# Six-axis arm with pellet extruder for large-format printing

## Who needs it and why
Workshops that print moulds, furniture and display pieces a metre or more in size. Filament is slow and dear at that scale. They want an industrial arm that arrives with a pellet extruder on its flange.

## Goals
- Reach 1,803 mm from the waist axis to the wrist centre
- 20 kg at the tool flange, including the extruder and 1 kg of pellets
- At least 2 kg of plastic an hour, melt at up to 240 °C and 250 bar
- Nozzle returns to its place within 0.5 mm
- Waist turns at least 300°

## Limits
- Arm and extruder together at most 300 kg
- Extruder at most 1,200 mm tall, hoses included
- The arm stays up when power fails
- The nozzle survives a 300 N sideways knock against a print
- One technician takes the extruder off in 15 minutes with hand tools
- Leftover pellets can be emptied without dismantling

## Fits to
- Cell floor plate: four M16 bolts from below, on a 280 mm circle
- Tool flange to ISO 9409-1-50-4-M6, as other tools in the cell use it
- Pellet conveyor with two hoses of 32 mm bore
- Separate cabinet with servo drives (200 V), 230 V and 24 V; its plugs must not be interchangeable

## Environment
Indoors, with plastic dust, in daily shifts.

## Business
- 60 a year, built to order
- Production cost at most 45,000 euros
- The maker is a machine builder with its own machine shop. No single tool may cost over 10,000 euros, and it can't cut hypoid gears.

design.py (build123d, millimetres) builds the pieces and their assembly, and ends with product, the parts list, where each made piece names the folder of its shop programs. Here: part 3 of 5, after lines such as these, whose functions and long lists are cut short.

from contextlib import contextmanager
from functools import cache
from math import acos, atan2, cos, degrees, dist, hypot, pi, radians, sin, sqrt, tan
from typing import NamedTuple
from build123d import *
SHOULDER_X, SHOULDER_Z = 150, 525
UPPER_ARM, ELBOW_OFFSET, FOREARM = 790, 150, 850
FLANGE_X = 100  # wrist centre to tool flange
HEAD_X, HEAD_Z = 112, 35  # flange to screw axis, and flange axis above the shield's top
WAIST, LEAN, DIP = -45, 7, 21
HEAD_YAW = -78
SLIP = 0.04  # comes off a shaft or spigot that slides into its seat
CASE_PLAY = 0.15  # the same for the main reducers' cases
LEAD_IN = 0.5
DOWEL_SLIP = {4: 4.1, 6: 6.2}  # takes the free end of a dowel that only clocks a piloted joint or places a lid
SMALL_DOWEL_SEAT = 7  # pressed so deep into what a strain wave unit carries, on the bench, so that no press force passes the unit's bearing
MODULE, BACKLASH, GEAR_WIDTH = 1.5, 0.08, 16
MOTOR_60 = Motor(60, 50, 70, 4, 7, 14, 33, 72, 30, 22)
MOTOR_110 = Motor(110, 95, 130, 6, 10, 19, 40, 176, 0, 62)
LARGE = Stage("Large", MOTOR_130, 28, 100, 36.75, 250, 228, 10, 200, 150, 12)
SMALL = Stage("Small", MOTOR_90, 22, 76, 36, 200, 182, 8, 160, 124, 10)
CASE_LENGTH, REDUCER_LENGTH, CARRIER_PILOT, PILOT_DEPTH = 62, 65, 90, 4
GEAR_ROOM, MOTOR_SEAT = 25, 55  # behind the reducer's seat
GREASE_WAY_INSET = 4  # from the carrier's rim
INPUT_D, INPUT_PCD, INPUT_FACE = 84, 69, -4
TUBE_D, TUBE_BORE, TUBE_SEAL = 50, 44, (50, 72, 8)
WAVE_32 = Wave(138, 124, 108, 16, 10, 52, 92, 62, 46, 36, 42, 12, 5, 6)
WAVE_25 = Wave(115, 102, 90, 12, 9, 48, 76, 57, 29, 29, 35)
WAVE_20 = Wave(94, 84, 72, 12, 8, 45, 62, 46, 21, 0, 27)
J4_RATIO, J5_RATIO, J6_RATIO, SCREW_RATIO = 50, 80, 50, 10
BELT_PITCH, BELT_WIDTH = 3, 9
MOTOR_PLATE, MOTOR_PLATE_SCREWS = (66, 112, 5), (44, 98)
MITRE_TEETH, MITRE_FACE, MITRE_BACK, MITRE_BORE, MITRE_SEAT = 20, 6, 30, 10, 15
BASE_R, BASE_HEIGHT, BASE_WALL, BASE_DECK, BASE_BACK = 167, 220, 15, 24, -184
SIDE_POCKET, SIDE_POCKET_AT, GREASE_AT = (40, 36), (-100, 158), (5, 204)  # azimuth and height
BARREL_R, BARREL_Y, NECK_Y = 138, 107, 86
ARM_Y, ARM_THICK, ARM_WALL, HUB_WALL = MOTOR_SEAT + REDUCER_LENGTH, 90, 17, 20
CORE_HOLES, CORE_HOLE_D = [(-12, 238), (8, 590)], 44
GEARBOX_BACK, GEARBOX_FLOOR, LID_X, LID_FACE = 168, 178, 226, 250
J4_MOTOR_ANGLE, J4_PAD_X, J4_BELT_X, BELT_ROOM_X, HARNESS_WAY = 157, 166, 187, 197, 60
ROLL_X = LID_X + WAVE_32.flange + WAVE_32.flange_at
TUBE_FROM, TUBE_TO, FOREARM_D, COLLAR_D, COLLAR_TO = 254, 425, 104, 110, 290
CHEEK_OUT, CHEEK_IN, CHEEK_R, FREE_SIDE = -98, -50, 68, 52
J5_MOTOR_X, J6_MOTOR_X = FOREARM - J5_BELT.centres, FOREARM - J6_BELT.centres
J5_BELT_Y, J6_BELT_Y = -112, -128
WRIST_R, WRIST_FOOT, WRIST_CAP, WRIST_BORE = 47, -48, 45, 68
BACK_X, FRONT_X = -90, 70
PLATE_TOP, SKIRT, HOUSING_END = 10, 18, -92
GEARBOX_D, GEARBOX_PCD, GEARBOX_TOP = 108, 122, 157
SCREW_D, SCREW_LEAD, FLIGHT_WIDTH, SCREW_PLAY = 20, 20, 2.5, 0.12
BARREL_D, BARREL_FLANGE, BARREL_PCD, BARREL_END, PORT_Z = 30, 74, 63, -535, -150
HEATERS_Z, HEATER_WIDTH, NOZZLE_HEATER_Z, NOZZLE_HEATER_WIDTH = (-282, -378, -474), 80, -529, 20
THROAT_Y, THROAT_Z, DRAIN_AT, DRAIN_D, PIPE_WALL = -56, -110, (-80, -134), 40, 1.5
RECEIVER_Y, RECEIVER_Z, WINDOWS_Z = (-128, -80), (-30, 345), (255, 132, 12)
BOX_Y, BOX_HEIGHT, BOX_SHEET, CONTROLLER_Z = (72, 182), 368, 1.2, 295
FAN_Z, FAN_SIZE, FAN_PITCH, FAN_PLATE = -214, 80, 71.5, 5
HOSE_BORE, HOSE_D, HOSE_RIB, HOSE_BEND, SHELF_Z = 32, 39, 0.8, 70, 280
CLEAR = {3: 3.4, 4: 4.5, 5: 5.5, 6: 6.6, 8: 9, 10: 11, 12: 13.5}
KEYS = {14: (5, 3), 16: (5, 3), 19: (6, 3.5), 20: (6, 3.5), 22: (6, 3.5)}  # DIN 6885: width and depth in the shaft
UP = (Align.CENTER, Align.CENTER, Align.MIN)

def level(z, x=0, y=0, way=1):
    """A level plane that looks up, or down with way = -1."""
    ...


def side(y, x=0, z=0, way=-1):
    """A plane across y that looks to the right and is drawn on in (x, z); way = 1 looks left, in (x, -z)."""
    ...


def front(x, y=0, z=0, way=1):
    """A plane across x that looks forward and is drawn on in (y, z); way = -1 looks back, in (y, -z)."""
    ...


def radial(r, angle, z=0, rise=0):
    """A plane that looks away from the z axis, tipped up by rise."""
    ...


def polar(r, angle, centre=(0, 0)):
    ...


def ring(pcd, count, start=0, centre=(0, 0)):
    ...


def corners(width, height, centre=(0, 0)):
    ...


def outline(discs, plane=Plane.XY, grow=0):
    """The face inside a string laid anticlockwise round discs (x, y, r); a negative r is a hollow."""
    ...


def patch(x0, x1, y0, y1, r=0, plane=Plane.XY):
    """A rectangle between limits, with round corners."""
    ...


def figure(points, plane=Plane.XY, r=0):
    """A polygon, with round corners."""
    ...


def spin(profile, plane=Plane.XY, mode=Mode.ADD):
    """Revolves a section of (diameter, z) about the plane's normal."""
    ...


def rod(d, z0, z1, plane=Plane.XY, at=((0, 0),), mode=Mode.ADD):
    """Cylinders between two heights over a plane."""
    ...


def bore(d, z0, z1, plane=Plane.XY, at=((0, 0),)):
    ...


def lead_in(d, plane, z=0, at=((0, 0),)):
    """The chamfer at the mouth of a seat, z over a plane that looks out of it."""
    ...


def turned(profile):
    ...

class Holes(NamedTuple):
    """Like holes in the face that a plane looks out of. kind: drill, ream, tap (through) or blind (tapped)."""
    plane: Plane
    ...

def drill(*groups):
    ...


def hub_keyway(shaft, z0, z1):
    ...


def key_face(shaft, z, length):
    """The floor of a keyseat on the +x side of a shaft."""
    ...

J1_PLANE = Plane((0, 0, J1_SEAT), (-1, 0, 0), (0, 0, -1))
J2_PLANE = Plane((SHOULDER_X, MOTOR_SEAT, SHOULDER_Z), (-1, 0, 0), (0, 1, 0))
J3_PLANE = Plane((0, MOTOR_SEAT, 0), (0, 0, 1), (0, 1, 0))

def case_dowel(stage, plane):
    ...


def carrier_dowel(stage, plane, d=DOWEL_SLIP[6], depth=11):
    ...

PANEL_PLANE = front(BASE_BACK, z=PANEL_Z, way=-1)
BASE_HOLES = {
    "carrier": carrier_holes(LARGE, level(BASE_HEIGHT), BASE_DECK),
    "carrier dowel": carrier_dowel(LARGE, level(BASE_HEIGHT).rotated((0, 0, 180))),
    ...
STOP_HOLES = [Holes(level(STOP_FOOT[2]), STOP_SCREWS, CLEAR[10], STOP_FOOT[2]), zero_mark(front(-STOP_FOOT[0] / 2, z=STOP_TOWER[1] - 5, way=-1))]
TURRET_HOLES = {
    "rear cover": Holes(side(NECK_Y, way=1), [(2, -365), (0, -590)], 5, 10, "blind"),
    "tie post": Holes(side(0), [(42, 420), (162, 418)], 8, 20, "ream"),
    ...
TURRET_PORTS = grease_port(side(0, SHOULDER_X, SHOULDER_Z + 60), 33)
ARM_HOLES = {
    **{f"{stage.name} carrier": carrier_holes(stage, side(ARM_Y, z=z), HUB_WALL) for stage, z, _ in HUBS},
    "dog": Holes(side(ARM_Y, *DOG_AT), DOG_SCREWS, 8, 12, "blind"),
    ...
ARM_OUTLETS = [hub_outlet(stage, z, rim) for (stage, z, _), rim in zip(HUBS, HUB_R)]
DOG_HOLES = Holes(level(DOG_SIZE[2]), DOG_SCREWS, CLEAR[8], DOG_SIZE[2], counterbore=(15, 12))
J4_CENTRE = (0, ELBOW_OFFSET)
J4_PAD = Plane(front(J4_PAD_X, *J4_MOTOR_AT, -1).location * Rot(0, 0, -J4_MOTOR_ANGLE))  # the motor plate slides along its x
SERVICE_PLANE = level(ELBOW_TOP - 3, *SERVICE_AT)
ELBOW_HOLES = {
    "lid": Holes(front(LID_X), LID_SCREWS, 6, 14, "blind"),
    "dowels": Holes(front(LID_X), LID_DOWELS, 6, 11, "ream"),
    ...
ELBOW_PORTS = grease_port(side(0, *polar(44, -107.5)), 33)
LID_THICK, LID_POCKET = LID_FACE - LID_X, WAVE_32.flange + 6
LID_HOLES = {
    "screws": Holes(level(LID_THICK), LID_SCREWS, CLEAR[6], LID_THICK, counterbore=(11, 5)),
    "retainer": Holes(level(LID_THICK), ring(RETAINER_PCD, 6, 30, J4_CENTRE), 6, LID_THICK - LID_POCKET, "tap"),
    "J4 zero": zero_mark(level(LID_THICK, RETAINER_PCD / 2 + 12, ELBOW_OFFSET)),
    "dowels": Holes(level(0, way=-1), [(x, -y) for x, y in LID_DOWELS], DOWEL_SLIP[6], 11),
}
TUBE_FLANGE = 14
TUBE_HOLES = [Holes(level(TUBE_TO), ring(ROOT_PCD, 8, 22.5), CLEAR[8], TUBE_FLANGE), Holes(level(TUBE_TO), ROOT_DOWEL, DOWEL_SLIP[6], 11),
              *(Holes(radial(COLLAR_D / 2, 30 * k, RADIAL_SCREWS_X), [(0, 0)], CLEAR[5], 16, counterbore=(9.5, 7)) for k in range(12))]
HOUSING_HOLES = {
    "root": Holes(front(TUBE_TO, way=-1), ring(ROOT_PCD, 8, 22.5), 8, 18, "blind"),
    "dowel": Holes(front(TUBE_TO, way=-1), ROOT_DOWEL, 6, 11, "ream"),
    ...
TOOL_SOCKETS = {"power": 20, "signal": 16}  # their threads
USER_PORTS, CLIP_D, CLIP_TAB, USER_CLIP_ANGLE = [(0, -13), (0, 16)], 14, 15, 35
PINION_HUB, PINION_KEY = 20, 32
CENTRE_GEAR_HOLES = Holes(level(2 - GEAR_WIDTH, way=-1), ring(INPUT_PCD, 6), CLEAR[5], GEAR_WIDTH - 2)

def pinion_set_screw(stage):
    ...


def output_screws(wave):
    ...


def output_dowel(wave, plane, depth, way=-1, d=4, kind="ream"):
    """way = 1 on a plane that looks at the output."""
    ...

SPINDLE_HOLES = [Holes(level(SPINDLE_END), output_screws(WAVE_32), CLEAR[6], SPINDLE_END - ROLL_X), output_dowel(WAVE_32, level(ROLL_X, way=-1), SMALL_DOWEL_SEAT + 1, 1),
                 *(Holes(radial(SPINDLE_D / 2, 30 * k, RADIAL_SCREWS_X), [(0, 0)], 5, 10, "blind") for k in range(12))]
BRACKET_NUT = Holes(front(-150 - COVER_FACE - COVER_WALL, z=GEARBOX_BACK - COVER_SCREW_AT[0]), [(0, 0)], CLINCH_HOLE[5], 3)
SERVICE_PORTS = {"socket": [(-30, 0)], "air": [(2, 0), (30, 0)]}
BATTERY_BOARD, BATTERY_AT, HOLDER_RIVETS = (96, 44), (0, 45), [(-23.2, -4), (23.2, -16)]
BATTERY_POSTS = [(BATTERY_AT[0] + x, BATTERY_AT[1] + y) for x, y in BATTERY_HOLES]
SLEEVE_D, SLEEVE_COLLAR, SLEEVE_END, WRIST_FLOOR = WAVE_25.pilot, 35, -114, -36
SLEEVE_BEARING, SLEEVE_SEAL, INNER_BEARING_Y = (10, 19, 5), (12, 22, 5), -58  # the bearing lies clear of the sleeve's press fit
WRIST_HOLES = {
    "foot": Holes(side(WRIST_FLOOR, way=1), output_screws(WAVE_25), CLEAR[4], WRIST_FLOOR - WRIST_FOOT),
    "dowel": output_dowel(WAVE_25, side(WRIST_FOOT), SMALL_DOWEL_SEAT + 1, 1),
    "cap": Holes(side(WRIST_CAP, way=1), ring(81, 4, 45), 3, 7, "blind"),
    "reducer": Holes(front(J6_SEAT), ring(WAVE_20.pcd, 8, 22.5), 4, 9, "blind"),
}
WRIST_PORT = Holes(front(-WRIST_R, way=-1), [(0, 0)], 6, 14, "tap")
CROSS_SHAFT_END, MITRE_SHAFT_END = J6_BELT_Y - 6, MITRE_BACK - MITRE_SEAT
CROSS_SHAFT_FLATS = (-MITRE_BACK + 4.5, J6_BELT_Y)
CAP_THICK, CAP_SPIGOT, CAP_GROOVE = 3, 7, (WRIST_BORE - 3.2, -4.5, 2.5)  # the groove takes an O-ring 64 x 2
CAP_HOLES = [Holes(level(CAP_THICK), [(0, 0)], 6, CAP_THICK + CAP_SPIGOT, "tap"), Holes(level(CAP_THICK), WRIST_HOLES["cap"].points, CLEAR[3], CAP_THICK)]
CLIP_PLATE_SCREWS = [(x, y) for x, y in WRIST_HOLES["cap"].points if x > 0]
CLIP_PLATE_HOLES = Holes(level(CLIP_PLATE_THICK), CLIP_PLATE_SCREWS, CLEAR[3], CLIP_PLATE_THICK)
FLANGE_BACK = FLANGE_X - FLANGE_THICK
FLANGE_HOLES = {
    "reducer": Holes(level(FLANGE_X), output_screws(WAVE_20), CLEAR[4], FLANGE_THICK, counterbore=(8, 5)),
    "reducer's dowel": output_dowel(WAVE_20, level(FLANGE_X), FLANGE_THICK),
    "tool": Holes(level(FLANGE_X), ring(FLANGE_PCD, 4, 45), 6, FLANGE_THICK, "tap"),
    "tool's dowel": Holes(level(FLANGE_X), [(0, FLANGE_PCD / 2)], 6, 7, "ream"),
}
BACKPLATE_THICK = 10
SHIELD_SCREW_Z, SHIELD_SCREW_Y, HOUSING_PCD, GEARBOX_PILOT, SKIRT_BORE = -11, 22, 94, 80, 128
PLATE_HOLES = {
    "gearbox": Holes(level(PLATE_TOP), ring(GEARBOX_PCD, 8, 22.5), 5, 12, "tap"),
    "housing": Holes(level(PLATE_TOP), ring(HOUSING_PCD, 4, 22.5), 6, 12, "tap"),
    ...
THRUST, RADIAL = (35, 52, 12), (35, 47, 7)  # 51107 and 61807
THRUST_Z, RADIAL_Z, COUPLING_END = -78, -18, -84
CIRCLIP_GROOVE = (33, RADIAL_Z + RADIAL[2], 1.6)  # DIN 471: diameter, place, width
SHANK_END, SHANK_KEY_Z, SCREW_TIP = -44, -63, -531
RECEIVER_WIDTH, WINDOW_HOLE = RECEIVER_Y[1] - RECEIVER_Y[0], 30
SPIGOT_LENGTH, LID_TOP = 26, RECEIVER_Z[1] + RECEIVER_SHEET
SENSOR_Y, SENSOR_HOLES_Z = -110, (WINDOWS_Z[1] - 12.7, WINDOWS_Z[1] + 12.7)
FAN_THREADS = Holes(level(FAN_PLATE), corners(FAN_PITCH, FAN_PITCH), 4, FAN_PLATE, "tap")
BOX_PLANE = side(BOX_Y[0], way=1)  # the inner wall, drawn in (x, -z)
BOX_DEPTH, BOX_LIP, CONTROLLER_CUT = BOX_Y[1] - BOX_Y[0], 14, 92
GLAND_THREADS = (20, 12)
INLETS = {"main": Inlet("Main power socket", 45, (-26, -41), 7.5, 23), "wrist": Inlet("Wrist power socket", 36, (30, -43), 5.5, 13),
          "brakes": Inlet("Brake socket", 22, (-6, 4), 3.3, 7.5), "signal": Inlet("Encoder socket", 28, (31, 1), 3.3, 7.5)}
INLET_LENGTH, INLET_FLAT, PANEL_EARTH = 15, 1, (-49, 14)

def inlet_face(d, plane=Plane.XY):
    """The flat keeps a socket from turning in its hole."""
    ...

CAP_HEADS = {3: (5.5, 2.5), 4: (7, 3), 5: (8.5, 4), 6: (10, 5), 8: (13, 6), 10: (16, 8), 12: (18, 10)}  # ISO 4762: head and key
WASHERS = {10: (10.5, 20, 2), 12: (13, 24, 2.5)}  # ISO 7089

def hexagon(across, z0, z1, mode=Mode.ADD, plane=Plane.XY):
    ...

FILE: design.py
def make_small_nut():
    with BuildPart() as nut:
        hexagon(5.5, 0, 2.4)
        bore(3, 0, 2.4)
    return nut.part


def bearing_ring(size, outer):
    """The balls are drawn with the outer ring."""
    d, od, width = size
    race, play = d + 0.32 * (od - d), 0.04 * outer
    track = [(race + play, width), (race + play, 0.7 * width), (race - 0.1 * (od - d) + play, width / 2), (race + play, 0.3 * width), (race + play, 0)]
    relief = [(race + 0.36 * (od - d), width), (race + 0.36 * (od - d), width - 0.3), (race + play, width - 0.3), *track[1:4], (race + play, 0.3), (race + 0.36 * (od - d), 0.3), (race + 0.36 * (od - d), 0)]
    return turned([(od, 0), (od, width), *relief] if outer else [(d, 0), (d, width), *track])


def make_thrust_shaft_washer():
    d, od, width = THRUST
    return turned([(d, 0), (od, 0), (od, 3.5), (od - 3, 3.5), (od - 3, width - 3.52), (d + 3, width - 3.52), (d + 3, 3.5), (d, 3.5)])


def make_thrust_housing_washer():
    d, od, width = THRUST
    return turned([(d + 2, width - 3.5), (od, width - 3.5), (od, width), (d + 2, width)])


def shaft_seal(size):
    """As sold: the rubber jacket is over size, the lip under."""
    d, od, width = size
    k, web = (od - d) / 22, width / 4
    return turned([(d + 3 * k, 0), (od + 0.25, 0), (od + 0.25, width), (od - 4 * k, width), (od - 4 * k, web), (d + 7 * k, web), (d + 5 * k, width - 1), (d + 1.5 * k, width - 1),
                   (d - 0.6 * k, width - 2.2), (d - 0.6 * k, width - 2.8)])


def make_cap_ring():
    with BuildPart() as cord:
        Torus(CAP_GROOVE[0] / 2 + 0.8, 1)
    return cord.part


def make_circlip():
    with BuildPart() as clip:
        rod(40, 0, 1.5)
        bore(CIRCLIP_GROOVE[0], 0, 1.5)
        extrude(patch(-30, 0, -2, 2), 1.5, mode=Mode.SUBTRACT)
    return clip.part


def make_shank_key():
    with BuildPart() as key:
        extrude(key_face(SCREW_D, SHANK_KEY_Z, PINION_KEY), KEYS[SCREW_D][0])
    return key.part


# ================================================================ bought drives; shafts point along +z from the flange
def motor_socket(motor, encoder=False):
    """The mouth of an angled socket on the +y side."""
    size = 24 if motor.frame > 60 else 10
    z = -motor.stator - motor.brake - motor.encoder / 2 if encoder else 20 - motor.stator
    high = 40 if encoder and not motor.brake else motor.frame / 2
    way = 1 if motor.frame > 60 else -1
    return Plane((-4 * way, high + size / 2, z), (0, 0, -way), (way, 0, 0)), size


def motor_section(motor, z0, z1):
    """The square body, with a channel down each corner for the flange screws."""
    extrude(figure(corners(motor.frame, motor.frame), level(z0), motor.frame / 8), z1 - z0)
    with Locations(level(z0)), PolarLocations(motor.pcd / 2 + motor.screw, 4, 45):
        Cylinder(2.1 * motor.screw, z1 - z0, align=UP, mode=Mode.SUBTRACT)


def socket_block(motor, encoder=False):
    mouth, size = motor_socket(motor, encoder)
    extrude(patch(-min(size, 11), min(size, 11), -size / 2 - 8, size / 2, 2, mouth), -0.5 * size - 7)


def motor_stator(motor):
    with BuildPart() as stator:
        motor_section(motor, -motor.stator, -motor.flange)
        for angle in range(0, 360, 90):  # cooling flutes
            with Locations(radial(motor.frame / 2, angle, -motor.stator / 2)), GridLocations(motor.frame / 8, 0, 4, 1):
                Box(motor.frame / 20, motor.stator - 2 * motor.flange - 4, 3, mode=Mode.SUBTRACT)
        extrude(figure(corners(motor.frame, motor.frame), r=motor.frame / 14), -motor.flange)
        spin([(0, 0), (motor.pilot - SLIP, 0), (motor.pilot - SLIP, 3 - LEAD_IN), (motor.pilot - 1, 3), (0, 3)])
        socket_block(motor)
        bore(CLEAR[motor.screw], 0, -motor.flange, at=ring(motor.pcd, 4, 45))
        bore(motor.shaft + 0.1, 3, -motor.stator)
        bore(motor.frame / 2 + 1, -2 * motor.flange, -motor.stator)
    return stator.part


def motor_rotor(motor):
    with BuildPart() as rotor:
        rod(motor.shaft - 0.02, -motor.stator - motor.brake - 8, motor.reach)
        chamfer(rotor.edges().filter_by(GeomType.CIRCLE), 0.8)
        rod(motor.frame / 2, -2 * motor.flange - 0.1, 0.1 - motor.stator)
        if motor.shaft in KEYS:
            extrude(key_face(motor.shaft, 0.62 * motor.reach, round(0.6 * motor.reach)), KEYS[motor.shaft][0])
    return rotor.part


def motor_brake(motor):
    with BuildPart() as brake:
        motor_section(motor, -motor.stator - motor.brake, -motor.stator)
        bore(motor.shaft + 0.1, 0, -motor.stator - motor.brake)
    return brake.part


def motor_encoder(motor):
    top = -motor.stator - motor.brake
    with BuildPart() as encoder:
        rod(motor.frame - 4 if motor.brake else 80, top, top - motor.encoder)
        fillet(encoder.edges().sort_by(Axis.Z)[0], 4)
        if not motor.brake:
            bore(16, top - 6, top - motor.encoder, at=ring(84, 4, 45))
        socket_block(motor, encoder=True)
        bore(motor.shaft + 0.1, top, top - 9)
    return encoder.part


def case_holes(stage):
    d = stage.case_screw
    return Holes(level(CASE_LENGTH), ring(stage.case_pcd, 12, 15), CLEAR[d], CASE_LENGTH, counterbore=(CAP_HEADS[d][0] + 1.5, 11))


def carrier_threads(stage):
    return Holes(level(REDUCER_LENGTH), ring(stage.carrier_pcd, 8, 22.5), stage.carrier_screw, 24, "tap")


def carrier_pin(stage):
    return carrier_dowel(stage, level(REDUCER_LENGTH).rotated((0, 0, 180)), 6, 10)


INPUT_THREADS = Holes(level(INPUT_FACE, way=-1), ring(INPUT_PCD, 6), 5, 10, "tap")


def main_bearing(stage, play):
    """Where case and carrier run on each other, between the two angular contact races."""
    d = stage.carrier + 2 * play
    return [(d, 4), (d, 18 + play), (d - 10, 18 + play), (d - 10, 44 - play), (d, 44 - play), (d, CASE_LENGTH)]

def input_journal(play):
    return [(INPUT_D - SLIP + 2 * play, 10 + play), (66 + 2 * play, 10 + play), (66 + 2 * play, 32 - play), (72 + 2 * play, 32 - play), (72 + 2 * play, 42 + play)]


def reducer_case(stage):
    od = stage.case - CASE_PLAY
    with BuildPart() as case:
        spin([(stage.carrier + 0.1, 0), (od - 1, 0), (od, 0.5), (od, CASE_LENGTH - 1), (od - 2, CASE_LENGTH), *main_bearing(stage, 0.05)[::-1]])
        drill(case_holes(stage))
        bore(6, 0, 10, at=case_dowel(stage, Plane.XY).points)
    return case.part


def reducer_carrier(stage):
    top, pilot = REDUCER_LENGTH + PILOT_DEPTH, CARRIER_PILOT - SLIP
    with BuildPart() as carrier:
        spin([*main_bearing(stage, 0), (stage.carrier, REDUCER_LENGTH), (pilot, REDUCER_LENGTH), (pilot, top - 1), (pilot - 2, top), (TUBE_D + 2, top), (TUBE_D + 2, 42.05),
              *input_journal(0.05)[::-1], (INPUT_D - SLIP + 0.1, 4)])
        drill(carrier_threads(stage), carrier_pin(stage))
        bore(4, 40, REDUCER_LENGTH, at=[polar(stage.carrier / 2 - GREASE_WAY_INSET, 180 - GREASE_AT[0])])  # grease way
    return carrier.part


def make_reducer_input():
    with BuildPart() as sleeve:
        spin([(TUBE_D + 4, INPUT_FACE), (INPUT_D - SLIP, INPUT_FACE), *input_journal(0), (TUBE_D + 4, 42)])
        drill(INPUT_THREADS)
    return sleeve.part


def wave_holes(wave):
    return Holes(level(-wave.flange_at), ring(wave.pcd, wave.screws, 180 / wave.screws), CLEAR[wave.case_screw], wave.flange)


def wave_threads(wave):
    return Holes(Plane.XY, output_screws(wave), wave.output_screw, 2 * wave.output_screw + 2, "tap")


def wave_pin(wave):
    """The unit is ordered with this hole for the dowel's free end"""
    return output_dowel(wave, Plane.XY, 6, d=DOWEL_SLIP[4], kind="drill")


def pulley_screws(d):
    return ring(d + 6.5, 6)


ROLL_INPUT_THREADS = Holes(level(J4_BELT_X + 6 - ROLL_X, way=-1), pulley_screws(WAVE_32.bore), 3, 6, "tap")
BEND_INPUT_THREADS = Holes(level(J5_BELT_Y + 6 - WRIST_FOOT, way=-1), pulley_screws(WAVE_25.bore), 3, 6, "tap")


def wave_housing(wave):
    top, body, way = -wave.flange_at, wave.body - SLIP, wave.generator + 0.1
    with BuildPart() as housing:
        spin([(way, -wave.length), (body - 1, -wave.length), (body, LEAD_IN - wave.length), (body, top - wave.flange), (wave.od, top - wave.flange), (wave.od, top), (body, top), (body, -3),
              (wave.output + 0.1, -3), (wave.output + 0.1, -7), (wave.output + 6.1, -10), (wave.output + 0.1, -13), (wave.output + 0.1, -18.05), (way, -18.05)])
        drill(wave_holes(wave))
    return housing.part


def wave_output(wave):
    with BuildPart() as output:
        spin([(wave.generator + 0.1, -18), (wave.output, -18), (wave.output, -13), (wave.output + 6, -10), (wave.output, -7), (wave.output, 0), (wave.bore, 0), (wave.bore, -7.95), (wave.generator + 0.1, -7.95)])
        bore(wave.pilot, 0, -PILOT_DEPTH - 1)
        lead_in(wave.pilot, Plane.XY)
        drill(wave_threads(wave), wave_pin(wave))
    return output.part


def hollow_generator(wave, threads):
    back, end = -wave.length - 0.05, threads.plane.origin.Z
    with BuildPart() as shaft:
        spin([(wave.bore, end), (wave.generator + 7, end), (wave.generator + 7, back), (wave.generator, back), (wave.generator, -8), (wave.bore, -8)])
        drill(threads)
    return shaft.part


def make_flange_wave_generator():
    back, end, shoulder, d = -WAVE_20.length - 0.05, MITRE_SHAFT_END - FLANGE_BACK, MITRE_BACK - FLANGE_BACK, MITRE_BORE - 0.02
    with BuildPart() as shaft:
        spin([(0, end), (d - 1, end), (d, end + LEAD_IN), (d, shoulder), (16, shoulder), (16, back), (WAVE_20.generator, back), (WAVE_20.generator, -8), (0, -8)])
        extrude(patch(-6, 6, shoulder - 7.5, shoulder - 1.5, plane=front(4.5)), 2, mode=Mode.SUBTRACT)
    return shaft.part


def hub_thread(d, z, angle=0):
    """For an M4 x 6 set screw in a hub that is 11 larger than its bore."""
    return Holes(radial(d / 2 + 5.5, angle, z), [(0, 0)], 4, 6.5, "tap")


def make_mitre_gear():
    """The cone's apex is the origin."""
    d, r = MITRE_BORE, MODULE * MITRE_TEETH / 2
    toe, root = 1 - MITRE_FACE / (r * sqrt(2)), 1.25 * MODULE / sqrt(2)
    half = [(1.36, -2.4), (1.33, -1.2), (1.12, 0), (0.85, 0.75), (0.47, 1.5)]
    tooth = half + [(-x, y) for x, y in half[::-1]]
    with BuildPart() as one:
        loft([figure([(x * k, y * k) for x, y in tooth], Plane((r * k, 0, r * k), (0, -1, 0), (1, 0, 1))) for k in (toe, 1)], ruled=True)
    with BuildPart() as gear:
        spin([(d, (r + root) * toe), (2 * (r - root) * toe, (r + root) * toe), (2 * (r - root), r + root), (2 * (r - root), r + 4), (d + 11, r + 4), (d + 11, MITRE_BACK), (d, MITRE_BACK)])
        with PolarLocations(0, MITRE_TEETH):
            add(one.part)
        drill(hub_thread(d, MITRE_BACK - 4.5))
    return gear.part


def pulley_d(teeth):
    return teeth * BELT_PITCH / pi - 0.76


CROSS_PULLEY_THREAD = Holes(radial(19, 0), [(0, 0)], 4, 15, "tap")


def pulley(teeth, d):
    """HTD 3M, centred on z = 0; on a reducer it is screwed on, elsewhere it has a hub."""
    with BuildPart() as part:
        rod(pulley_d(teeth), -5, 5)
        bore(2, -5, 5, at=ring(pulley_d(teeth) - 0.4, teeth))
        for way in (1, -1):
            rod(pulley_d(teeth) + 5, 5 * way, 6 * way)
        if d > MOTOR_60.shaft:
            bore(CLEAR[3], -6, 6, at=pulley_screws(d))
        elif d in KEYS:
            rod(d + 11, 6, 14)
            drill(hub_thread(d, 10, 120))
            hub_keyway(d, -6, 14)
        else:
            rod(d + 2.5, 6, 14)
            drill(CROSS_PULLEY_THREAD)
        bore(d, -6, 14)
    return part.part


def belt(drive):
    """Drawn without its teeth."""
    discs = [(0, 0, pulley_d(drive.driver) / 2), (drive.centres, 0, pulley_d(drive.driven) / 2)]
    with BuildPart() as part:
        extrude(outline(discs, grow=1.2), BELT_WIDTH / 2, both=True)
        extrude(outline(discs), BELT_WIDTH / 2, both=True, mode=Mode.SUBTRACT)
    return part.part


GEARBOX_THREADS = Holes(level(GEARBOX_TOP), ring(MOTOR_110.pcd, 4, 45), 6, 14, "tap")
GEARBOX_FLANGE, GEARBOX_RING = PLATE_TOP + 6, 85


def make_gearbox_housing():
    with BuildPart() as housing:
        spin([(SCREW_D + 0.1, PLATE_TOP - 4), (GEARBOX_PILOT - SLIP, PLATE_TOP - 4), (GEARBOX_PILOT - SLIP, PLATE_TOP), (GEARBOX_PCD + 10, PLATE_TOP), (GEARBOX_PCD + 10, GEARBOX_FLANGE),
              (GEARBOX_D, GEARBOX_FLANGE), (GEARBOX_D, 52), (GEARBOX_D - 1, 52.5), (GEARBOX_D, 53), (GEARBOX_D, GEARBOX_RING), (70.1, GEARBOX_RING), (70.1, 35), (SCREW_D + 0.1, 35)])
        bore(CLEAR[5], PLATE_TOP, GEARBOX_FLANGE, at=PLATE_HOLES["gearbox"].points)
    return housing.part


def make_gearbox_adapter():
    with BuildPart() as adapter:
        spin([(0, GEARBOX_RING), (GEARBOX_D, GEARBOX_RING), (GEARBOX_D, 104), (76, 110), (76, 114), (0, 114)])
        extrude(figure(corners(104, 104), level(114), 4), GEARBOX_TOP - 114)
        bore(44.1, GEARBOX_RING, GEARBOX_TOP)
        bore(MOTOR_110.pilot, GEARBOX_TOP - 4, GEARBOX_TOP)
        drill(GEARBOX_THREADS)
    return adapter.part


def make_gearbox_output():
    with BuildPart() as shaft:
        spin([(0, SHANK_END + 4), (SCREW_D - 2, SHANK_END + 4), (SCREW_D - 0.02, SHANK_END + 5), (SCREW_D - 0.02, 35.05), (70, 35.05), (70, GEARBOX_RING - 0.05), (0, GEARBOX_RING - 0.05)])
        extrude(key_face(SCREW_D, -20, PINION_KEY), KEYS[SCREW_D][0])
    return shaft.part


def make_gearbox_input():
    with BuildPart() as hub:
        rod(44, GEARBOX_RING, GEARBOX_TOP - 5)
        bore(MOTOR_110.shaft, GEARBOX_TOP - MOTOR_110.reach, GEARBOX_TOP)
        hub_keyway(MOTOR_110.shaft, GEARBOX_TOP - MOTOR_110.reach, GEARBOX_TOP)
    return hub.part


# ================================================================ other bought parts
def panel_fitting(d, length, across, height, way, floor):
    """A threaded fitting: thread and its length, hexagon, height over the panel, bore and where that ends."""
    with BuildPart() as fitting:
        rod(d, 0, -length)
        hexagon(across, 0, 5)
        rod(across - 3, 5, height)
        chamfer(fitting.edges().sort_by(Axis.Z)[-1], 1.5)
        bore(way, height, floor)
    return fitting.part


def base_socket(inlet):
    d = inlet.d
    with BuildPart() as socket:
        extrude(inlet_face(d), -INLET_LENGTH)
        hexagon(d + 3, 0, 5)
        rod(d, 5, 24)
        chamfer(socket.edges().sort_by(Axis.Z)[-1], 1)
        bore(d - 5, 24, 6)
        extrude(patch(-1, 1, 1 - d / 2, 3.7 - d / 2, plane=level(6)), 16)  # key
    return socket.part


def tool_socket(name, contacts):
    d = TOOL_SOCKETS[name]
    with BuildPart() as socket:
        rod(d, 0, -11)
        hexagon(d + 2, 0, 5)
        rod(d - 3, 5, 14)
        bore(1.5, 14, 5, at=ring(d - 10, contacts))
    return socket.part


def make_cable_clip():
    """Its screw is the origin, and the cables run along x."""
    eye = front(0, -CLIP_TAB, CLIP_D / 2 + 2.5)
    with BuildPart() as clip:
        rod(CLIP_D + 5, -7, 7, eye)
        extrude(patch(-6, 6, -CLIP_TAB, 6, 2), 2)
        bore(CLIP_D, -7, 7, eye)
        bore(CLEAR[4], 0, 2)
    return clip.part


def make_burst_plug():
    with BuildPart() as plug:
        rod(8, 0, -7)
        hexagon(11, 0, 6)
        bore(4, 6, -6.7)
    return plug.part


def make_strainer():
    """Hangs by its rim in the air outlet; the air leaves through it, and the pellets stay."""
    d = HOSE_BORE - 2 * PIPE_WALL
    with BuildPart() as strainer:
        spin([(0, -110), (d - 1, -110), (d - 1, -12), (d - 0.3, -10), (d - 0.3, 0), (d + 2, 0), (d + 2, 0.5), (d - 2, 0.5), (d - 2, -109.5), (0, -109.5)])
        with Locations((0, 0, -50), (0, 0, -87)), PolarLocations(0, 10, 9, 180):
            Box(d, 1.5, 32, mode=Mode.SUBTRACT)
    return strainer.part


def make_user_socket():
    return panel_fitting(20, 11, 24, 18, 16, 6)


def make_air_coupling():
    return panel_fitting(14, 11, 17, 20, 8, -11)


def make_heater_gland():
    return panel_fitting(GLAND_THREADS[0], 8.5, 24, 26, 7.5, -8.5)


def make_fan_gland():
    return panel_fitting(GLAND_THREADS[1], 8.5, 15, 20, 4, -8.5)


TIE_MOUNT = 5


def make_tie_mount():
    with BuildPart() as mount:
        extrude(figure(corners(19, 19), r=2), 1.5)
        extrude(figure(corners(8, 12), r=1), TIE_MOUNT)
        extrude(figure(corners(10, 6), level(1.5)), 2, mode=Mode.SUBTRACT)
    return mount.part


def lock_nut(d):
    with BuildPart() as nut:
        hexagon(d + 4, 0, 4)
        bore(d, 0, 4)
    return nut.part


def make_core_plug():
    return turned([(0, -16), (CORE_HOLE_D - 2, -16), (CORE_HOLE_D, -14), (CORE_HOLE_D + 1, -10), (CORE_HOLE_D, -9.5), (CORE_HOLE_D + 1, -5), (CORE_HOLE_D, -4), (CORE_HOLE_D - 4, -4), (CORE_HOLE_D - 6, -14), (0, -14)])


def make_sight_glass():
    return turned([(0, -4), (WINDOW_HOLE, -4), (WINDOW_HOLE, 0), (38, 0), (38, 2), (36, 3), (33, 3), (32, 1.5), (0, 1.5)])


def make_grommet():
    return turned([(14, -2), (28, -2), (28, 0), (22, 0), (22, BOX_SHEET), (28, BOX_SHEET), (28, BOX_SHEET + 2), (14, BOX_SHEET + 2)])


def make_tube_liner():
    return turned([(34, -60), (TUBE_BORE - 0.6, -60), *((TUBE_BORE + grip, z + rise) for z in (-52, -34, -16) for grip, rise in ((0.08, 0), (0.08, 6), (-0.6, 6))), (TUBE_BORE - 0.6, 0), (TUBE_D - 1, 0), (TUBE_D - 1, 2), (38, 2), (32, -4), (32, -58)])


def make_level_sensor():
    with BuildPart() as sensor:
        extrude(patch(-16, 4, -16, 16, 1.5), 11)
        bore(3.2, 0, 11, at=[(0, z - WINDOWS_Z[1]) for z in SENSOR_HOLES_Z])
    return sensor.part


def band_heater(d, width):
    with BuildPart() as heater:
        rod(d + 8, -width / 2, width / 2)
        extrude(patch(-6, 6, d / 2 + 2, 34, 2, level(-4)), 12)  # lead cap
        rod(7, -width / 2, -5, at=[(x, d / 2 + 5) for x in (-5, 5)])  # clamp
        bore(d, -width, width)
    return heater.part


def make_insulation():
    with BuildPart() as jacket:
        low, high = HEATERS_Z[-1] - HEATER_WIDTH / 2, HEATERS_Z[0] + HEATER_WIDTH / 2
        spin([(BARREL_D + 8, low), (BARREL_D + 28, low), (BARREL_D + 28, high), (BARREL_D + 8, high)])
        extrude(patch(-13, 13, 0, 40, plane=level(low)), high - low, mode=Mode.SUBTRACT)
    return jacket.part


def make_drain_valve():
    with BuildPart() as valve:
        spin([(DRAIN_D, 12), (47, 12), (47, -6), (56, -8), (56, -16), (52, -18), (52, -48), (44, -54), (44, -62), (36, -62), (36, -36), (0, -36), (0, -32), (37, -32), (37, 0), (DRAIN_D, 0)])
        rod(20, 22, 36, front(0, z=-34))
        rod(9, 36, 46, front(0, z=-34))
        extrude(patch(-16, 16, -4, 4, 3, front(42, z=-34)), 5)
    return valve.part


FAN_THICK = 25


def make_fan():
    with BuildPart() as fan:
        extrude(figure(corners(FAN_SIZE, FAN_SIZE), r=4), FAN_THICK)
        bore(20, 4, FAN_THICK - 4, at=corners(FAN_SIZE - 5, FAN_SIZE - 5))
        bore(FAN_SIZE - 4, 0, FAN_THICK)
        rod(32, 0, FAN_THICK - 2)
        with PolarLocations(0, 2, angular_range=180):
            Box(FAN_SIZE - 2, 4, 3, align=UP)
        with Locations((0, 0, 13)), PolarLocations(25, 7):
            Box(22, 20, 1.2, rotation=(40, 0, 0))
        bore(CLEAR[4], 0, FAN_THICK, at=FAN_THREADS.points)
    return fan.part


def make_fan_guard():
    with BuildPart() as guard:
        for d in range(76, 20, -13):
            spin([(d - 3.2, 1.6), (d, 1.6), (d, 3.2), (d - 3.2, 3.2)])
        with PolarLocations(0, 2, 45, 180):
            Box(FAN_PITCH * sqrt(2), 1.6, 1.6, align=UP)
        rod(9.6, 0, 1, at=FAN_THREADS.points)
        bore(8.4, 1, 2, at=FAN_THREADS.points)
        bore(CLEAR[4], 0, 2, at=FAN_THREADS.points)
    return guard.part


CONTROLLER_DEPTH = 72


def make_controller():
    with BuildPart() as controller:
        extrude(patch(-48, 48, -48, 48, 2), 7)
        chamfer(controller.faces().sort_by(Axis.Z)[-1].edges(), 1.5)
        extrude(figure(corners(CONTROLLER_CUT - 0.2, CONTROLLER_CUT - 0.2)), -CONTROLLER_DEPTH)
        for row in (32, 17, 2, -13):  # one display and lamp for each zone
            extrude(patch(-22, 18, row - 6, row + 6, plane=level(6)), 1, mode=Mode.SUBTRACT)
            rod(10, 7, 7.6, at=[(27, row)])
        rod(10, 7, 8.2, at=[(x, -30) for x in (-30, -15, 0, 15)])
        extrude(patch(-44, 44, -42, -40, plane=level(6)), 1, mode=Mode.SUBTRACT)
    return controller.part


def make_controller_clip():
    with BuildPart() as clip:
        extrude(figure(corners(98, 98), r=2), -10)
        extrude(figure(corners(CONTROLLER_CUT - 0.2, CONTROLLER_CUT - 0.2)), -10, mode=Mode.SUBTRACT)
    return clip.part


def hose(start, end, rise):
    """Ribbed hose in the upright plane through its two spigots."""
    span, foot = dist(start, end), SHELF_Z + SPIGOT_LENGTH + 4
    first, second = (HOSE_BEND, rise), (span - HOSE_BEND, foot)
    fall = degrees(atan2(rise - foot, span - 2 * HOSE_BEND))
    with BuildLine(Plane.XZ) as line:
        Line((0, LID_TOP + 3), (0, rise))
        over = CenterArc(first, HOSE_BEND, 180, -90 - fall)
        down = CenterArc(second, HOSE_BEND, 90 - fall, fall - 90)
        Line(over @ 1, down @ 0)
        Line((span, foot), (span, SHELF_Z + 3))
    path, cuff = line.wire(), 20
    count = 2 * round((path.length - 2 * cuff) / 7)
    stations = [(0, 0), *((cuff + (path.length - 2 * cuff) * k / count, k % 2) for k in range(count + 1)), (path.length, 0)]
    planes = [(Plane(path @ (s / path.length), (0, 1, 0), path % (s / path.length)), crest) for s, crest in stations]
    with BuildPart() as part:
        add(Solid.make_loft([Wire.make_circle(HOSE_D / 2 - HOSE_RIB * (1 - crest), plane) for plane, crest in planes], ruled=True), clean=False)
        with BuildSketch(planes[0][0]):
            Circle(HOSE_BORE / 2 - 0.04)
        sweep(path=path, mode=Mode.SUBTRACT, clean=False)
    return part.part


def make_hose_clip():
    with BuildPart() as clip:
        rod(HOSE_D, 0, 12)
        extrude(patch(HOSE_D / 2 - 2, HOSE_D / 2 + 6, -8, 8, 2), 12)
        bore(HOSE_D - 2 * HOSE_RIB, 0, 12)
    return clip.part


def wrist_angles(pitch, yaw):
    """J4, J5 and J6 that hold the head plumb when the forearm dips by pitch."""
    wanted = Rot(0, -pitch, 0) * Rot(0, 0, yaw)
    way = (wanted * Pos(1, 0, 0)).position
    roll, bend = degrees(atan2(-way.Y, way.Z)), -degrees(acos(way.X))
    left = ((Rot(roll, 0, 0) * Rot(0, bend, 0)).inverse() * wanted * Pos(0, 1, 0)).position
    return roll, bend, degrees(atan2(left.Z, left.Y))


ROLL, BEND, TWIST = wrist_angles(LEAN + DIP, HEAD_YAW)
ON_BASE = ON_TURRET = Rot(0, 0, WAIST)
ON_ARM = ON_TURRET * Pos(SHOULDER_X, 0, SHOULDER_Z) * Rot(0, LEAN, 0)
ON_ELBOW = ON_ARM * Pos(0, 0, UPPER_ARM) * Rot(0, DIP, 0)
ON_FOREARM = ON_ELBOW * Pos(0, 0, ELBOW_OFFSET) * Rot(ROLL, 0, 0)
ON_WRIST = ON_FOREARM * Pos(FOREARM, 0, 0) * Rot(0, BEND, 0)
ON_FLANGE = ON_WRIST * Rot(TWIST, 0, 0)
ON_HEAD = ON_FLANGE * Pos(FLANGE_X + HEAD_X, 0, -HEAD_Z)
FLIP, ALONG_X, ALONG_Y = Rot(180, 0, 0), front(0).location, side(0, way=1).location

# ================================================================ fitting, in the order of assembly
# Cap screws are class 12.9. Screws in metal get threadlocker, and the faces of motors and reducers flange sealant; neither is listed
PLACES, BODIES, JOINS, JOINTS, COUPLES, DRIVES, BENCH = {}, {"base": []}, [], [], [], [], [[]]


def heading(at, way=(0, 0, 1)):
    return list((at * Pos(*way)).position - at.position)


def place(piece, body, at, **joins):
    """One more copy; joins are kind = the copy or copies that it is joined to."""
    PLACES.setdefault(piece, []).append(at)
    copy = f"{piece}-{len(PLACES[piece])}"
    BODIES.setdefault(body, []).append(copy)
    JOINS.extend([copy, other, kind] for kind, others in joins.items() for other in ([others] if isinstance(others, str) else others))
    return copy


def step(copies, at, way=(0, 0, 1), travel=60):
    """way: where the copies come from, or a list of moves from their place outward."""
    how = {"path": [heading(at, move) for move in way]} if isinstance(way, list) else {"from": heading(at, way), "travel": travel}
    BENCH[-1].append({"put": copies, **how})


def fit(piece, body, at, way=(0, 0, 1), travel=60, **joins):
    """Places a copy and brings it in from way, in its own coordinates."""
    copy = place(piece, body, at, **joins)
    step([copy], at, way, travel)
    return copy


def fit_all(piece, body, frame, seats, way=(0, 0, 1), travel=40, **joins):
    copies = [place(piece, body, frame * seat, **joins) for seat in seats]
    step(copies, frame * seats[0], way, travel)
    return copies


def over(points, z=0):
    return [Pos(x, y, z) for x, y in points]


def under(points, z=0):
    return [seat * FLIP for seat in over(points, z)]


@contextmanager
def aside(name, at, way=(0, 0, 1), travel=120):
    """What is fitted inside is built on the bench, and then brought in as one."""
    BENCH.append([])
    yield
    steps = BENCH.pop()
    BENCH[-1].append({"group": name, "steps": steps})
    step(["@" + name], at, way, travel)


def hinge(name, on, moves, at, limits=None, pose=0, axis=(0, 0, 1)):
    JOINTS.append({"name": name, "type": "hinge", "on": on, "moves": moves, "at": list(at.position), "axis": heading(at, axis)})
    if limits:
        JOINTS[-1]["range"] = [round(end - pose, 1) for end in limits]


def couple(follows, drive, between, **how):
    COUPLES.append({"follows": follows, "drive": drive, "between": between, **how})


def fit_bearing(name, outer, inner, at, way=(0, 0, 1), travel=40):
    """outer and inner: the body of each ring."""
    rings = [place(f"{name} outer ring", outer, at), place(f"{name} inner ring", inner, at)]
    step(rings, at, way, travel)
    return rings


def fit_motor(name, motor, joint, body, at, turn=0):
    rotor = f"{joint} rotor"
    copies = [place(f"{name} stator", body, at), place(f"{name} rotor", rotor, at * Rot(0, 0, turn)), place(f"{name} encoder", body, at)]
    copies += [place(f"{name} brake", body, at)] if motor.brake else []
    step(copies, at, (0, 0, -1))
    hinge(rotor, body, rotor, at)
    DRIVES.append({"joint": joint, "by": copies[:2], "brake": bool(motor.brake), **RATINGS[joint]})


def bolt_motor(motor, body, at, length):
    fit_all(f"Cap screw M{motor.screw}x{length}", body, at, under(ring(motor.pcd, 4, 45), -motor.flange), travel=motor.stator + motor.brake + length)


# The lower of motor x ratio x efficiency and the reducer's own rating, in N m; degrees a second.
RATINGS = {
    "J1": {"rated": 1170, "peak": 2940, "speed": 195},  # 12 N m x 131 x 0.8
    "J2": {"rated": 1170, "peak": 2940, "speed": 175},
    "J3": {"rated": 475, "peak": 1225, "speed": 180},  # 4.8 N m x 124 x 0.8
    "J4": {"rated": 75, "peak": 180, "speed": 360},  # 1.27 N m x 91 x 0.65; the belt sets the peak
    "J5": {"rated": 63, "peak": 137, "speed": 360},  # 1.27 N m x 80 x 0.7
    "J6": {"rated": 25, "peak": 56, "speed": 550, "with": "J5"},  # 1.27 N m x 50 x 0.65
    "screw": {"rated": 36, "peak": 80, "speed": 1200},  # 4 N m x 10 x 0.9; 0.7 cm3 a turn, or about 4 kg an hour at 100 rpm
}


def fit_main_drive(stage, joint, body, housing, at, output, output_at, sense):
    """Seal, reducer with its centre gear and tube, and motor with its pinion. sense: 1 if the output turns with the joint about the seat's normal."""
    size, gear_body = stage.name, f"{joint} centre gear"
    fit("Tube seal", body, at * Pos(0, 0, -GEAR_ROOM - TUBE_SEAL[2]), travel=100, press=housing)
    with aside(f"{joint} reducer", at, travel=130):
        unit = [place(f"{size} reducer case", body, at), place(f"{size} reducer carrier", output, output_at), place(f"{size} reducer input", gear_body, at)]
        step(unit, at)
        tube = fit("Cable tube", output, output_at, travel=140, press=unit[1])
        gear_at = at * Pos(0, 0, INPUT_FACE)
        gear = fit(f"{size} centre gear", gear_body, gear_at, (0, 0, -1))
        fit_all("Cap screw M5x20", gear_body, gear_at, CENTRE_GEAR_HOLES.seats())
        fit("Tube liner", output, output_at * Pos(0, 0, -MOTOR_SEAT) * FLIP, travel=70, press=tube)
        fit_all("Dowel pin", body, at, case_dowel(stage, Plane.XY).seats(-10), (0, 0, -1), press=unit[0])
        fit_all("Dowel pin", output, output_at, carrier_pin(stage).seats(-10), press=unit[1])
    fit_all(f"Cap screw M{stage.case_screw}x70", body, at, case_holes(stage).seats(), travel=90)
    motor_at = at * Pos(stage.offset, 0, -MOTOR_SEAT)
    socket_turn, mesh = {"J1": 180, "J2": 180, "J3": 0}[joint], 180 / stage.pinion
    with aside(f"{joint} motor", motor_at, (0, 0, -1), 70):
        fit_motor(f"{size} motor", stage.motor, joint, body, motor_at * Rot(0, 0, socket_turn), mesh - socket_turn)
        pinion_at = at * Pos(stage.offset, 0, INPUT_FACE + 1 - GEAR_WIDTH) * Rot(0, 0, mesh)
        driver = fit(f"{size} pinion", f"{joint} rotor", pinion_at)
        hole = pinion_set_screw(stage)
        fit("Set screw M5x6", f"{joint} rotor", pinion_at * hole.seats(7 - hole.depth)[0], travel=15)
    bolt_motor(stage.motor, body, motor_at, 25)
    hinge(gear_body, body, gear_body, at)
    couple(gear_body, joint, [unit[2], unit[1]], ratio=-sense * stage.ratio, unit=True)
    couple(f"{joint} rotor", gear_body, [driver, gear], ratio=-stage.wheel / stage.pinion)


def fit_ports(piece, d, body, frame, points, sheet, way=(0, 0, 1)):
    """Fittings in a panel whose outside is z = sheet, with their lock nuts."""
    fittings = fit_all(piece, body, frame, over(points, sheet), travel=25)
    fit_all(f"Lock nut M{d}", body, frame, under(points), way, 16)
    return fittings


def fit_tool_sockets(body, frame, points, sheet, way=(0, 0, 1)):
    for (name, d), point in zip(TOOL_SOCKETS.items(), points):
        fit_ports(f"{body.title()} {name} socket", d, body, frame, [point], sheet, way)


def fit_wave_unit(name, bodies, frames):
    """Housing, output and wave generator, each on its body."""
    unit = [place(f"{name} {part}", body, at) for part, body, at in zip(("reducer housing", "reducer output", "wave generator"), bodies, frames)]
    step(unit, frames[0])
    return unit


def fit_wrist_motor(joint, body, at, wheel, wheel_at, way=(0, 0, 1), travel=135, turn=0):
    """With its plate and pulley."""
    motor_at = at * Rot(0, 0, turn)
    with aside(f"{joint} motor", at, way, travel):
        fit("Motor plate", body, at)
        fit_motor("Wrist motor", MOTOR_60, joint, body, motor_at)
        bolt_motor(MOTOR_60, body, motor_at, 12)
        copy = fit(wheel, f"{joint} rotor", motor_at * wheel_at, tuple(heading(wheel_at)))
        fit("Set screw M4x6", f"{joint} rotor", motor_at * wheel_at * hub_thread(MOTOR_60.shaft, 10, 120).seats(0.5)[0], travel=15)
    return copy


def fit_earth(body, at):
    fit("Earth lock washer", body, at, travel=15)
    fit("Earth screw", body, at * Pos(0, 0, 0.5), travel=15)


def shut_ports(ports, body, frame):
    for holes in ports[::2]:
        fit_all("Grease screw", body, frame, holes.seats(-0.5), travel=15)


def fit_tie_posts(holes, body, frame, casting):
    return fit_all("Tie post", body, frame, holes.seats(-holes.depth), press=casting)


# The ranges are the bare arm's. The controller keeps whatever tool is fitted off the arm; with this head it holds J5 within 80 either way
hinge("J1", "base", "turret", ON_TURRET * Pos(0, 0, BASE_HEIGHT + 30), (-170, 170))
hinge("J2", "turret", "upper arm", ON_ARM * Pos(0, NECK_Y, 0), (-100, 160), LEAN, (0, 1, 0))
hinge("J3", "upper arm", "elbow", ON_ELBOW * Pos(0, NECK_Y, 0), (-235, 78), DIP, (0, 1, 0))
hinge("J4", "elbow", "forearm", ON_FOREARM * Pos(LID_X, 0, 0), (-200, 200), ROLL, (1, 0, 0))
hinge("J5", "forearm", "wrist", ON_WRIST, (-140, 140), BEND, (0, 1, 0))
hinge("J6", "wrist", "head", ON_FLANGE * Pos(FLANGE_BACK, 0, 0), (-270, 270), TWIST, (1, 0, 0))
hinge("screw", "head", "screw", ON_HEAD * Pos(0, 0, RADIAL_Z))
PANEL_AT = ON_BASE * PANEL_PLANE.location


def build_waist():
    base = fit("Base", "base", ON_BASE)
    fit_all("Tie post", "base", ON_BASE, BASE_HOLES["tie post"].seats(-121), travel=130, press=base)
    fit_all("Grease plug", "base", ON_BASE, BASE_HOLES["grease plug"].seats())
    stop_at = ON_BASE * BASE_HOLES["stop"].plane.location
    fit("Waist stop", "base", stop_at)
    fit_all("Cap screw M10x35", "base", stop_at, STOP_HOLES[0].seats(), travel=70)
    with aside("connector plate", PANEL_AT, travel=50):
        plate = fit("Connector plate", "base", PANEL_AT)
        for inlet in INLETS.values():
            fit_ports(inlet.piece, inlet.d, "base", PANEL_AT, [inlet.at], 3)
        fit_all("Board standoff", "base", PANEL_AT, under(BATTERY_POSTS, 3), (0, 0, -1), press=plate)
        fit_all("Clinch nut M4", "base", PANEL_AT, over([PANEL_EARTH], 3), press=plate)
        fit_earth("base", PANEL_AT * Pos(*PANEL_EARTH) * FLIP)
        fit("Battery board", "base", PANEL_AT * Pos(*BATTERY_AT, -5) * FLIP)
        fit_all("Button screw M3x6", "base", PANEL_AT, under(BATTERY_POSTS, -6.6))
    fit_all("Button screw M5x10", "base", ON_BASE, BASE_HOLES["panel"].seats(3))
    with aside("turret", ON_TURRET, travel=40):
        turret = fit("Turret", "turret", ON_TURRET)
        fit_tie_posts(TURRET_HOLES["tie post"], "turret", ON_TURRET, turret)
        shut_ports(TURRET_PORTS, "turret", ON_TURRET)
        fit_all("Grease plug", "turret", ON_TURRET, TURRET_HOLES["outlet plug"].seats())
        fit_all("Cap screw M12x25", "turret", ON_TURRET, TURRET_HOLES["striker"].seats())
        fit_main_drive(LARGE, "J1", "turret", turret, ON_TURRET * J1_PLANE.location, "base", ON_BASE * J1_PLANE.location, 1)
        fit_main_drive(LARGE, "J2", "turret", turret, ON_TURRET * J2_PLANE.location, "upper arm", ON_ARM * side(MOTOR_SEAT, way=1).location, 1)
    fit_all("Cap screw M12x40", "base", ON_BASE, under(BASE_HOLES["carrier"].points, BASE_HEIGHT - BASE_DECK), travel=60)


def bolt_hub(stage, length):
    seats = [seat * FLIP for seat in ARM_HOLES[f"{stage.name} carrier"].seats(-HUB_WALL)]
    fit_all(f"Washer M{stage.carrier_screw}", "upper arm", ON_ARM, seats, travel=90)
    fit_all(f"Cap screw M{stage.carrier_screw}x{length}", "upper arm", ON_ARM, [seat * Pos(0, 0, WASHERS[stage.carrier_screw][2]) for seat in seats], travel=110)


def build_upper_arm():
    with aside("upper arm", ON_ARM, (0, 1, 0), 60):
        arm = fit("Upper arm", "upper arm", ON_ARM)
        for name, sunk in (("lower post", 0), ("upper post", 5)):
            fit_all("Short tie post", "upper arm", ON_ARM, ARM_HOLES[name].seats(-50 - sunk), travel=70, press=arm)
        fit_earth("upper arm", ON_ARM * ARM_HOLES["earth"].seats()[0])
        for outlet in ARM_OUTLETS:
            shut_ports(outlet[:1], "upper arm", ON_ARM)
        dog_at = ON_ARM * ARM_HOLES["dog"].plane.location
        fit("Stop dog", "upper arm", dog_at)
        fit_all("Cap screw M8x25", "upper arm", dog_at, DOG_HOLES.seats())
    bolt_hub(LARGE, 40)

def build_elbow():
    unit_at, motor_at = ON_ELBOW * front(ROLL_X, *J4_CENTRE).location, ON_ELBOW * J4_PAD.location * Pos(0, 0, MOTOR_PLATE[2]) * FLIP
    belt_lift = J4_BELT_X - J4_PAD_X + MOTOR_PLATE[2]
    lid_at, roll_at = ON_ELBOW * front(LID_X).location, ON_FOREARM * ALONG_X
    with aside("elbow", ON_ELBOW, (0, -1, 0), 40):
        housing = fit("Elbow housing", "elbow", ON_ELBOW)
        fit_tie_posts(ELBOW_HOLES["tie post"], "elbow", ON_ELBOW, housing)
        shut_ports(ELBOW_PORTS, "elbow", ON_ELBOW)
        bracket_at = ON_ELBOW * ELBOW_HOLES["bracket"].plane.location * Rot(0, 0, 180)
        with aside("cover bracket", bracket_at, travel=60):
            bracket = fit("Cover bracket", "elbow", bracket_at)
            fit("Clinch nut M5", "elbow", bracket_at * BRACKET_NUT.seats(-BRACKET_NUT.depth)[0] * FLIP, press=bracket)
        fit_all("Button screw M5x10", "elbow", ON_ELBOW, ELBOW_HOLES["bracket"].seats(3))
        with aside("roll reducer", unit_at, travel=70):
            unit = fit_wave_unit("Roll", ("elbow", "forearm", "J4 input"), (unit_at, roll_at * Pos(0, 0, ROLL_X), unit_at))
            roll_pulley = fit("Roll input pulley", "J4 input", unit_at * Pos(0, 0, J4_BELT_X - ROLL_X), (0, 0, -1))
            fit_all("Cap screw M3x16", "J4 input", unit_at, ROLL_INPUT_THREADS.seats(12))
        fit_all("Cap screw M5x20", "elbow", unit_at, wave_holes(WAVE_32).seats())
        driver = fit_wrist_motor("J4", "elbow", motor_at, "Roll motor pulley", Pos(0, 0, belt_lift) * FLIP, (0, 0, -1), 45, 90)
        BENCH[-1].append({"put": [place("Roll belt", "elbow", motor_at * Pos(0, 0, belt_lift) * Rot(0, 0, 180))], "in_place": "threaded"})  # through its tunnel; the motor plate tightens it
        fit_all("Cap screw M4x12", "elbow", ON_ELBOW, ELBOW_HOLES["motor plate"].seats(MOTOR_PLATE[2]))
        with aside("roll spindle", roll_at, travel=100):
            spindle = fit("Roll spindle", "forearm", roll_at)
            fit_all("Small dowel pin", "forearm", roll_at, SPINDLE_HOLES[1].seats(-SMALL_DOWEL_SEAT), press=spindle)
            fit("Guide tube", "forearm", roll_at, (0, 0, -1), press=spindle)
        fit_all("Cap screw M6x60", "forearm", roll_at, SPINDLE_HOLES[0].seats(), travel=80)
        fit_all("Dowel pin", "elbow", ON_ELBOW, ELBOW_HOLES["dowels"].seats(-10), press=housing)
        fit("Gearbox lid", "elbow", lid_at, travel=90)
        fit("Seal retainer", "elbow", lid_at * Pos(*J4_CENTRE, LID_THICK))
        fit_all("Cap screw M6x10", "elbow", lid_at, LID_HOLES["retainer"].seats(2))
        fit_all("Cap screw M6x30", "elbow", lid_at, LID_HOLES["screws"].seats())
        fit_main_drive(SMALL, "J3", "elbow", housing, ON_ELBOW * J3_PLANE.location, "upper arm", ON_ARM * side(MOTOR_SEAT, z=UPPER_ARM, way=1).location, -1)
        service_at = ON_ELBOW * SERVICE_PLANE.location
        with aside("service plate", service_at, travel=30):
            fit("Service plate", "elbow", service_at)
            fit_ports("User socket", 20, "elbow", service_at, SERVICE_PORTS["socket"], 3)
            fit_ports("Air coupling", 14, "elbow", service_at, SERVICE_PORTS["air"], 3)
        fit_all("Button screw M4x10", "elbow", ON_ELBOW, ELBOW_HOLES["service"].seats(3))
    bolt_hub(SMALL, 35)
    hinge("J4 input", "elbow", "J4 input", unit_at * Pos(0, 0, -30))
    couple("J4 input", "J4", [unit[2], unit[1]], ratio=-J4_RATIO, unit=True)
    couple("J4 rotor", "J4 input", [driver, roll_pulley], belt="Roll belt-1")


def fit_belt_drive(joint, name, x, y, flip=Location()):
    at = ON_FOREARM * side(CHEEK_OUT, x).location
    driver = fit_wrist_motor(joint, "forearm", at, f"{name} motor pulley", Pos(0, 0, CHEEK_OUT - y) * flip)
    fit_all("Cap screw M4x12", "forearm", at, over(corners(*MOTOR_PLATE_SCREWS), MOTOR_PLATE[2]))
    BENCH[-1].append({"put": [place(f"{name} belt", "forearm", ON_FOREARM * side(y, x).location)], "in_place": "wound"})
    return driver


def fit_mitre_gear(body, at):
    gear = fit("Mitre gear", body, at, (0, 0, -1))
    fit("Set screw M4x6", body, at * hub_thread(MITRE_BORE, MITRE_BACK - 4.5).seats()[0], travel=15)
    return gear


def build_forearm():
    tube_at, bend_at = ON_FOREARM * ALONG_X, ON_FOREARM * side(WRIST_FOOT, FOREARM, way=1).location
    with aside("forearm", tube_at, travel=60):
        housing = fit("Wrist housing", "forearm", ON_FOREARM)
        fit_all("Tie post", "forearm", ON_FOREARM, HOUSING_HOLES["tie post"].seats(-120), travel=130, press=housing)
        fit_all("Dowel pin", "forearm", ON_FOREARM, HOUSING_HOLES["dowel"].seats(-10), press=housing)
        fit("Forearm tube", "forearm", tube_at, (0, 0, -1))
        fit_all("Cap screw M8x30", "forearm", tube_at, under(TUBE_HOLES[0].points, TUBE_TO - TUBE_FLANGE), travel=200)
    for hole in TUBE_HOLES[2:]:
        fit_all("Cap screw M5x16", "forearm", tube_at, hole.seats(), travel=25)
    with aside("bend reducer", bend_at, (0, 0, -1), 70):
        bend = fit_wave_unit("Bend", ("forearm", "wrist", "J5 input"), (bend_at, ON_WRIST * side(WRIST_FOOT, way=1).location, bend_at))
    fit_all("Cap screw M4x16", "forearm", ON_FOREARM, HOUSING_HOLES["reducer"].seats(WAVE_25.flange), travel=60)
    sleeve_at = ON_WRIST * ALONG_Y
    shaft_at = sleeve_at * Rot(0, 0, 180 / MITRE_TEETH)
    with aside("wrist body", sleeve_at, travel=100):
        body = fit("Wrist body", "wrist", ON_WRIST)
        fit_all("Small dowel pin", "wrist", ON_WRIST, WRIST_HOLES["dowel"].seats(-SMALL_DOWEL_SEAT), press=body)
        with aside("cross shaft", sleeve_at, travel=190):
            shaft = fit("Cross shaft", "J6 cross shaft", shaft_at)
            inner = fit_bearing("Cross shaft bearing", "wrist", "J6 cross shaft", sleeve_at * Pos(0, 0, INNER_BEARING_Y), (0, 0, -1), 110)
            sleeve = fit("Shaft sleeve", "wrist", sleeve_at, (0, 0, -1), 110, press=[body, inner[0]])
            outer = fit_bearing("Cross shaft bearing", "wrist", "J6 cross shaft", sleeve_at * Pos(0, 0, SLEEVE_END), (0, 0, -1))
            JOINS.extend([[outer[0], sleeve, "press"], [inner[1], shaft, "press"], [outer[1], shaft, "press"]])
            fit("Cross shaft seal", "wrist", sleeve_at * Pos(0, 0, WRIST_FLOOR - SLEEVE_SEAL[2]), press=sleeve)
            cross_gear = fit_mitre_gear("J6 cross shaft", shaft_at * FLIP)
    fit_all("Cap screw M4x20", "wrist", ON_WRIST, WRIST_HOLES["foot"].seats(), travel=110)
    unit_at, input_at = ON_WRIST * front(FLANGE_BACK).location, ON_WRIST * ALONG_X * Rot(0, 0, 180)
    flange_at = ON_FLANGE * ALONG_X
    with aside("flange reducer", unit_at, travel=70):
        turn = fit_wave_unit("Flange", ("wrist", "head", "J6 input"), (unit_at, flange_at * Pos(0, 0, FLANGE_BACK), input_at * Pos(0, 0, FLANGE_BACK)))
        input_gear = fit_mitre_gear("J6 input", input_at)
    fit_all("Cap screw M4x16", "wrist", unit_at, wave_holes(WAVE_20).seats())
    with aside("tool flange", flange_at, travel=60):
        flange = fit("Tool flange", "head", flange_at)
        fit_all("Small dowel pin", "head", flange_at, under(FLANGE_HOLES["reducer's dowel"].points, FLANGE_BACK + SMALL_DOWEL_SEAT), press=flange)
        fit_all("Long dowel pin", "head", flange_at, FLANGE_HOLES["tool's dowel"].seats(-7), press=flange)
    fit_all("Cap screw M4x16", "head", flange_at, FLANGE_HOLES["reducer"].seats())
    cap_at = ON_WRIST * WRIST_HOLES["cap"].plane.location
    with aside("wrist cap", cap_at, travel=40):
        cap = fit("Wrist cap", "wrist", cap_at)
        fit("Cap O-ring", "wrist", cap_at * Pos(0, 0, CAP_GROOVE[1] + CAP_GROOVE[2] / 2), (0, 0, -1), 20, snap=cap)
    fit("Clip plate", "wrist", CLIP_PLATE_AT)
    fit_all("Button screw M3x12", "wrist", CLIP_PLATE_AT, CLIP_PLATE_HOLES.seats())
    fit_all("Button screw M3x8", "wrist", CLIP_PLATE_AT, over([(-x, y) for x, y in CLIP_PLATE_SCREWS]))
    shut_ports([WRIST_PORT], "wrist", ON_WRIST)
    shut_ports(CAP_HOLES, "wrist", cap_at)
    bend_pulley = fit("Bend input pulley", "J5 input", bend_at * Pos(0, 0, J5_BELT_Y - WRIST_FOOT), (0, 0, -1))
    fit_all("Cap screw M3x16", "J5 input", bend_at, BEND_INPUT_THREADS.seats(12))
    bend_driver = fit_belt_drive("J5", "Bend", J5_MOTOR_X, J5_BELT_Y)
    cross_pulley = fit("Cross shaft pulley", "J6 cross shaft", shaft_at * Pos(0, 0, J6_BELT_Y), (0, 0, -1))
    fit("Set screw M4x6", "J6 cross shaft", shaft_at * hub_thread(10, CROSS_SHAFT_FLATS[1]).seats()[0], travel=40)
    turn_driver = fit_belt_drive("J6", "Flange", J6_MOTOR_X, J6_BELT_Y, FLIP)
    hinge("J5 input", "forearm", "J5 input", bend_at * Pos(0, 0, -30))
    hinge("J6 input", "wrist", "J6 input", unit_at * Pos(0, 0, -30))
    hinge("J6 cross shaft", "wrist", "J6 cross shaft", sleeve_at * Pos(0, 0, WRIST_FLOOR - 5))
    couple("J5 input", "J5", [bend[2], bend[1]], ratio=-J5_RATIO, unit=True)
    couple("J5 rotor", "J5 input", [bend_driver, bend_pulley], belt="Bend belt-1")
    couple("J6 input", "J6", [turn[2], turn[1]], ratio=-J6_RATIO, unit=True)
    couple("J6 cross shaft", "J6 input", [cross_gear, input_gear], ratio=1)
    # The cross shaft rides in the wrist, so the J6 motor also turns one degree for each degree of J5; only the drive's "with" says so
    couple("J6 rotor", "J6 cross shaft", [turn_driver, cross_pulley], belt="Flange belt-1")


BACKPLATE_AT = ON_HEAD * front(BACK_X - BACKPLATE_THICK).location
BOX_AT = ON_HEAD * BOX_PLANE.location
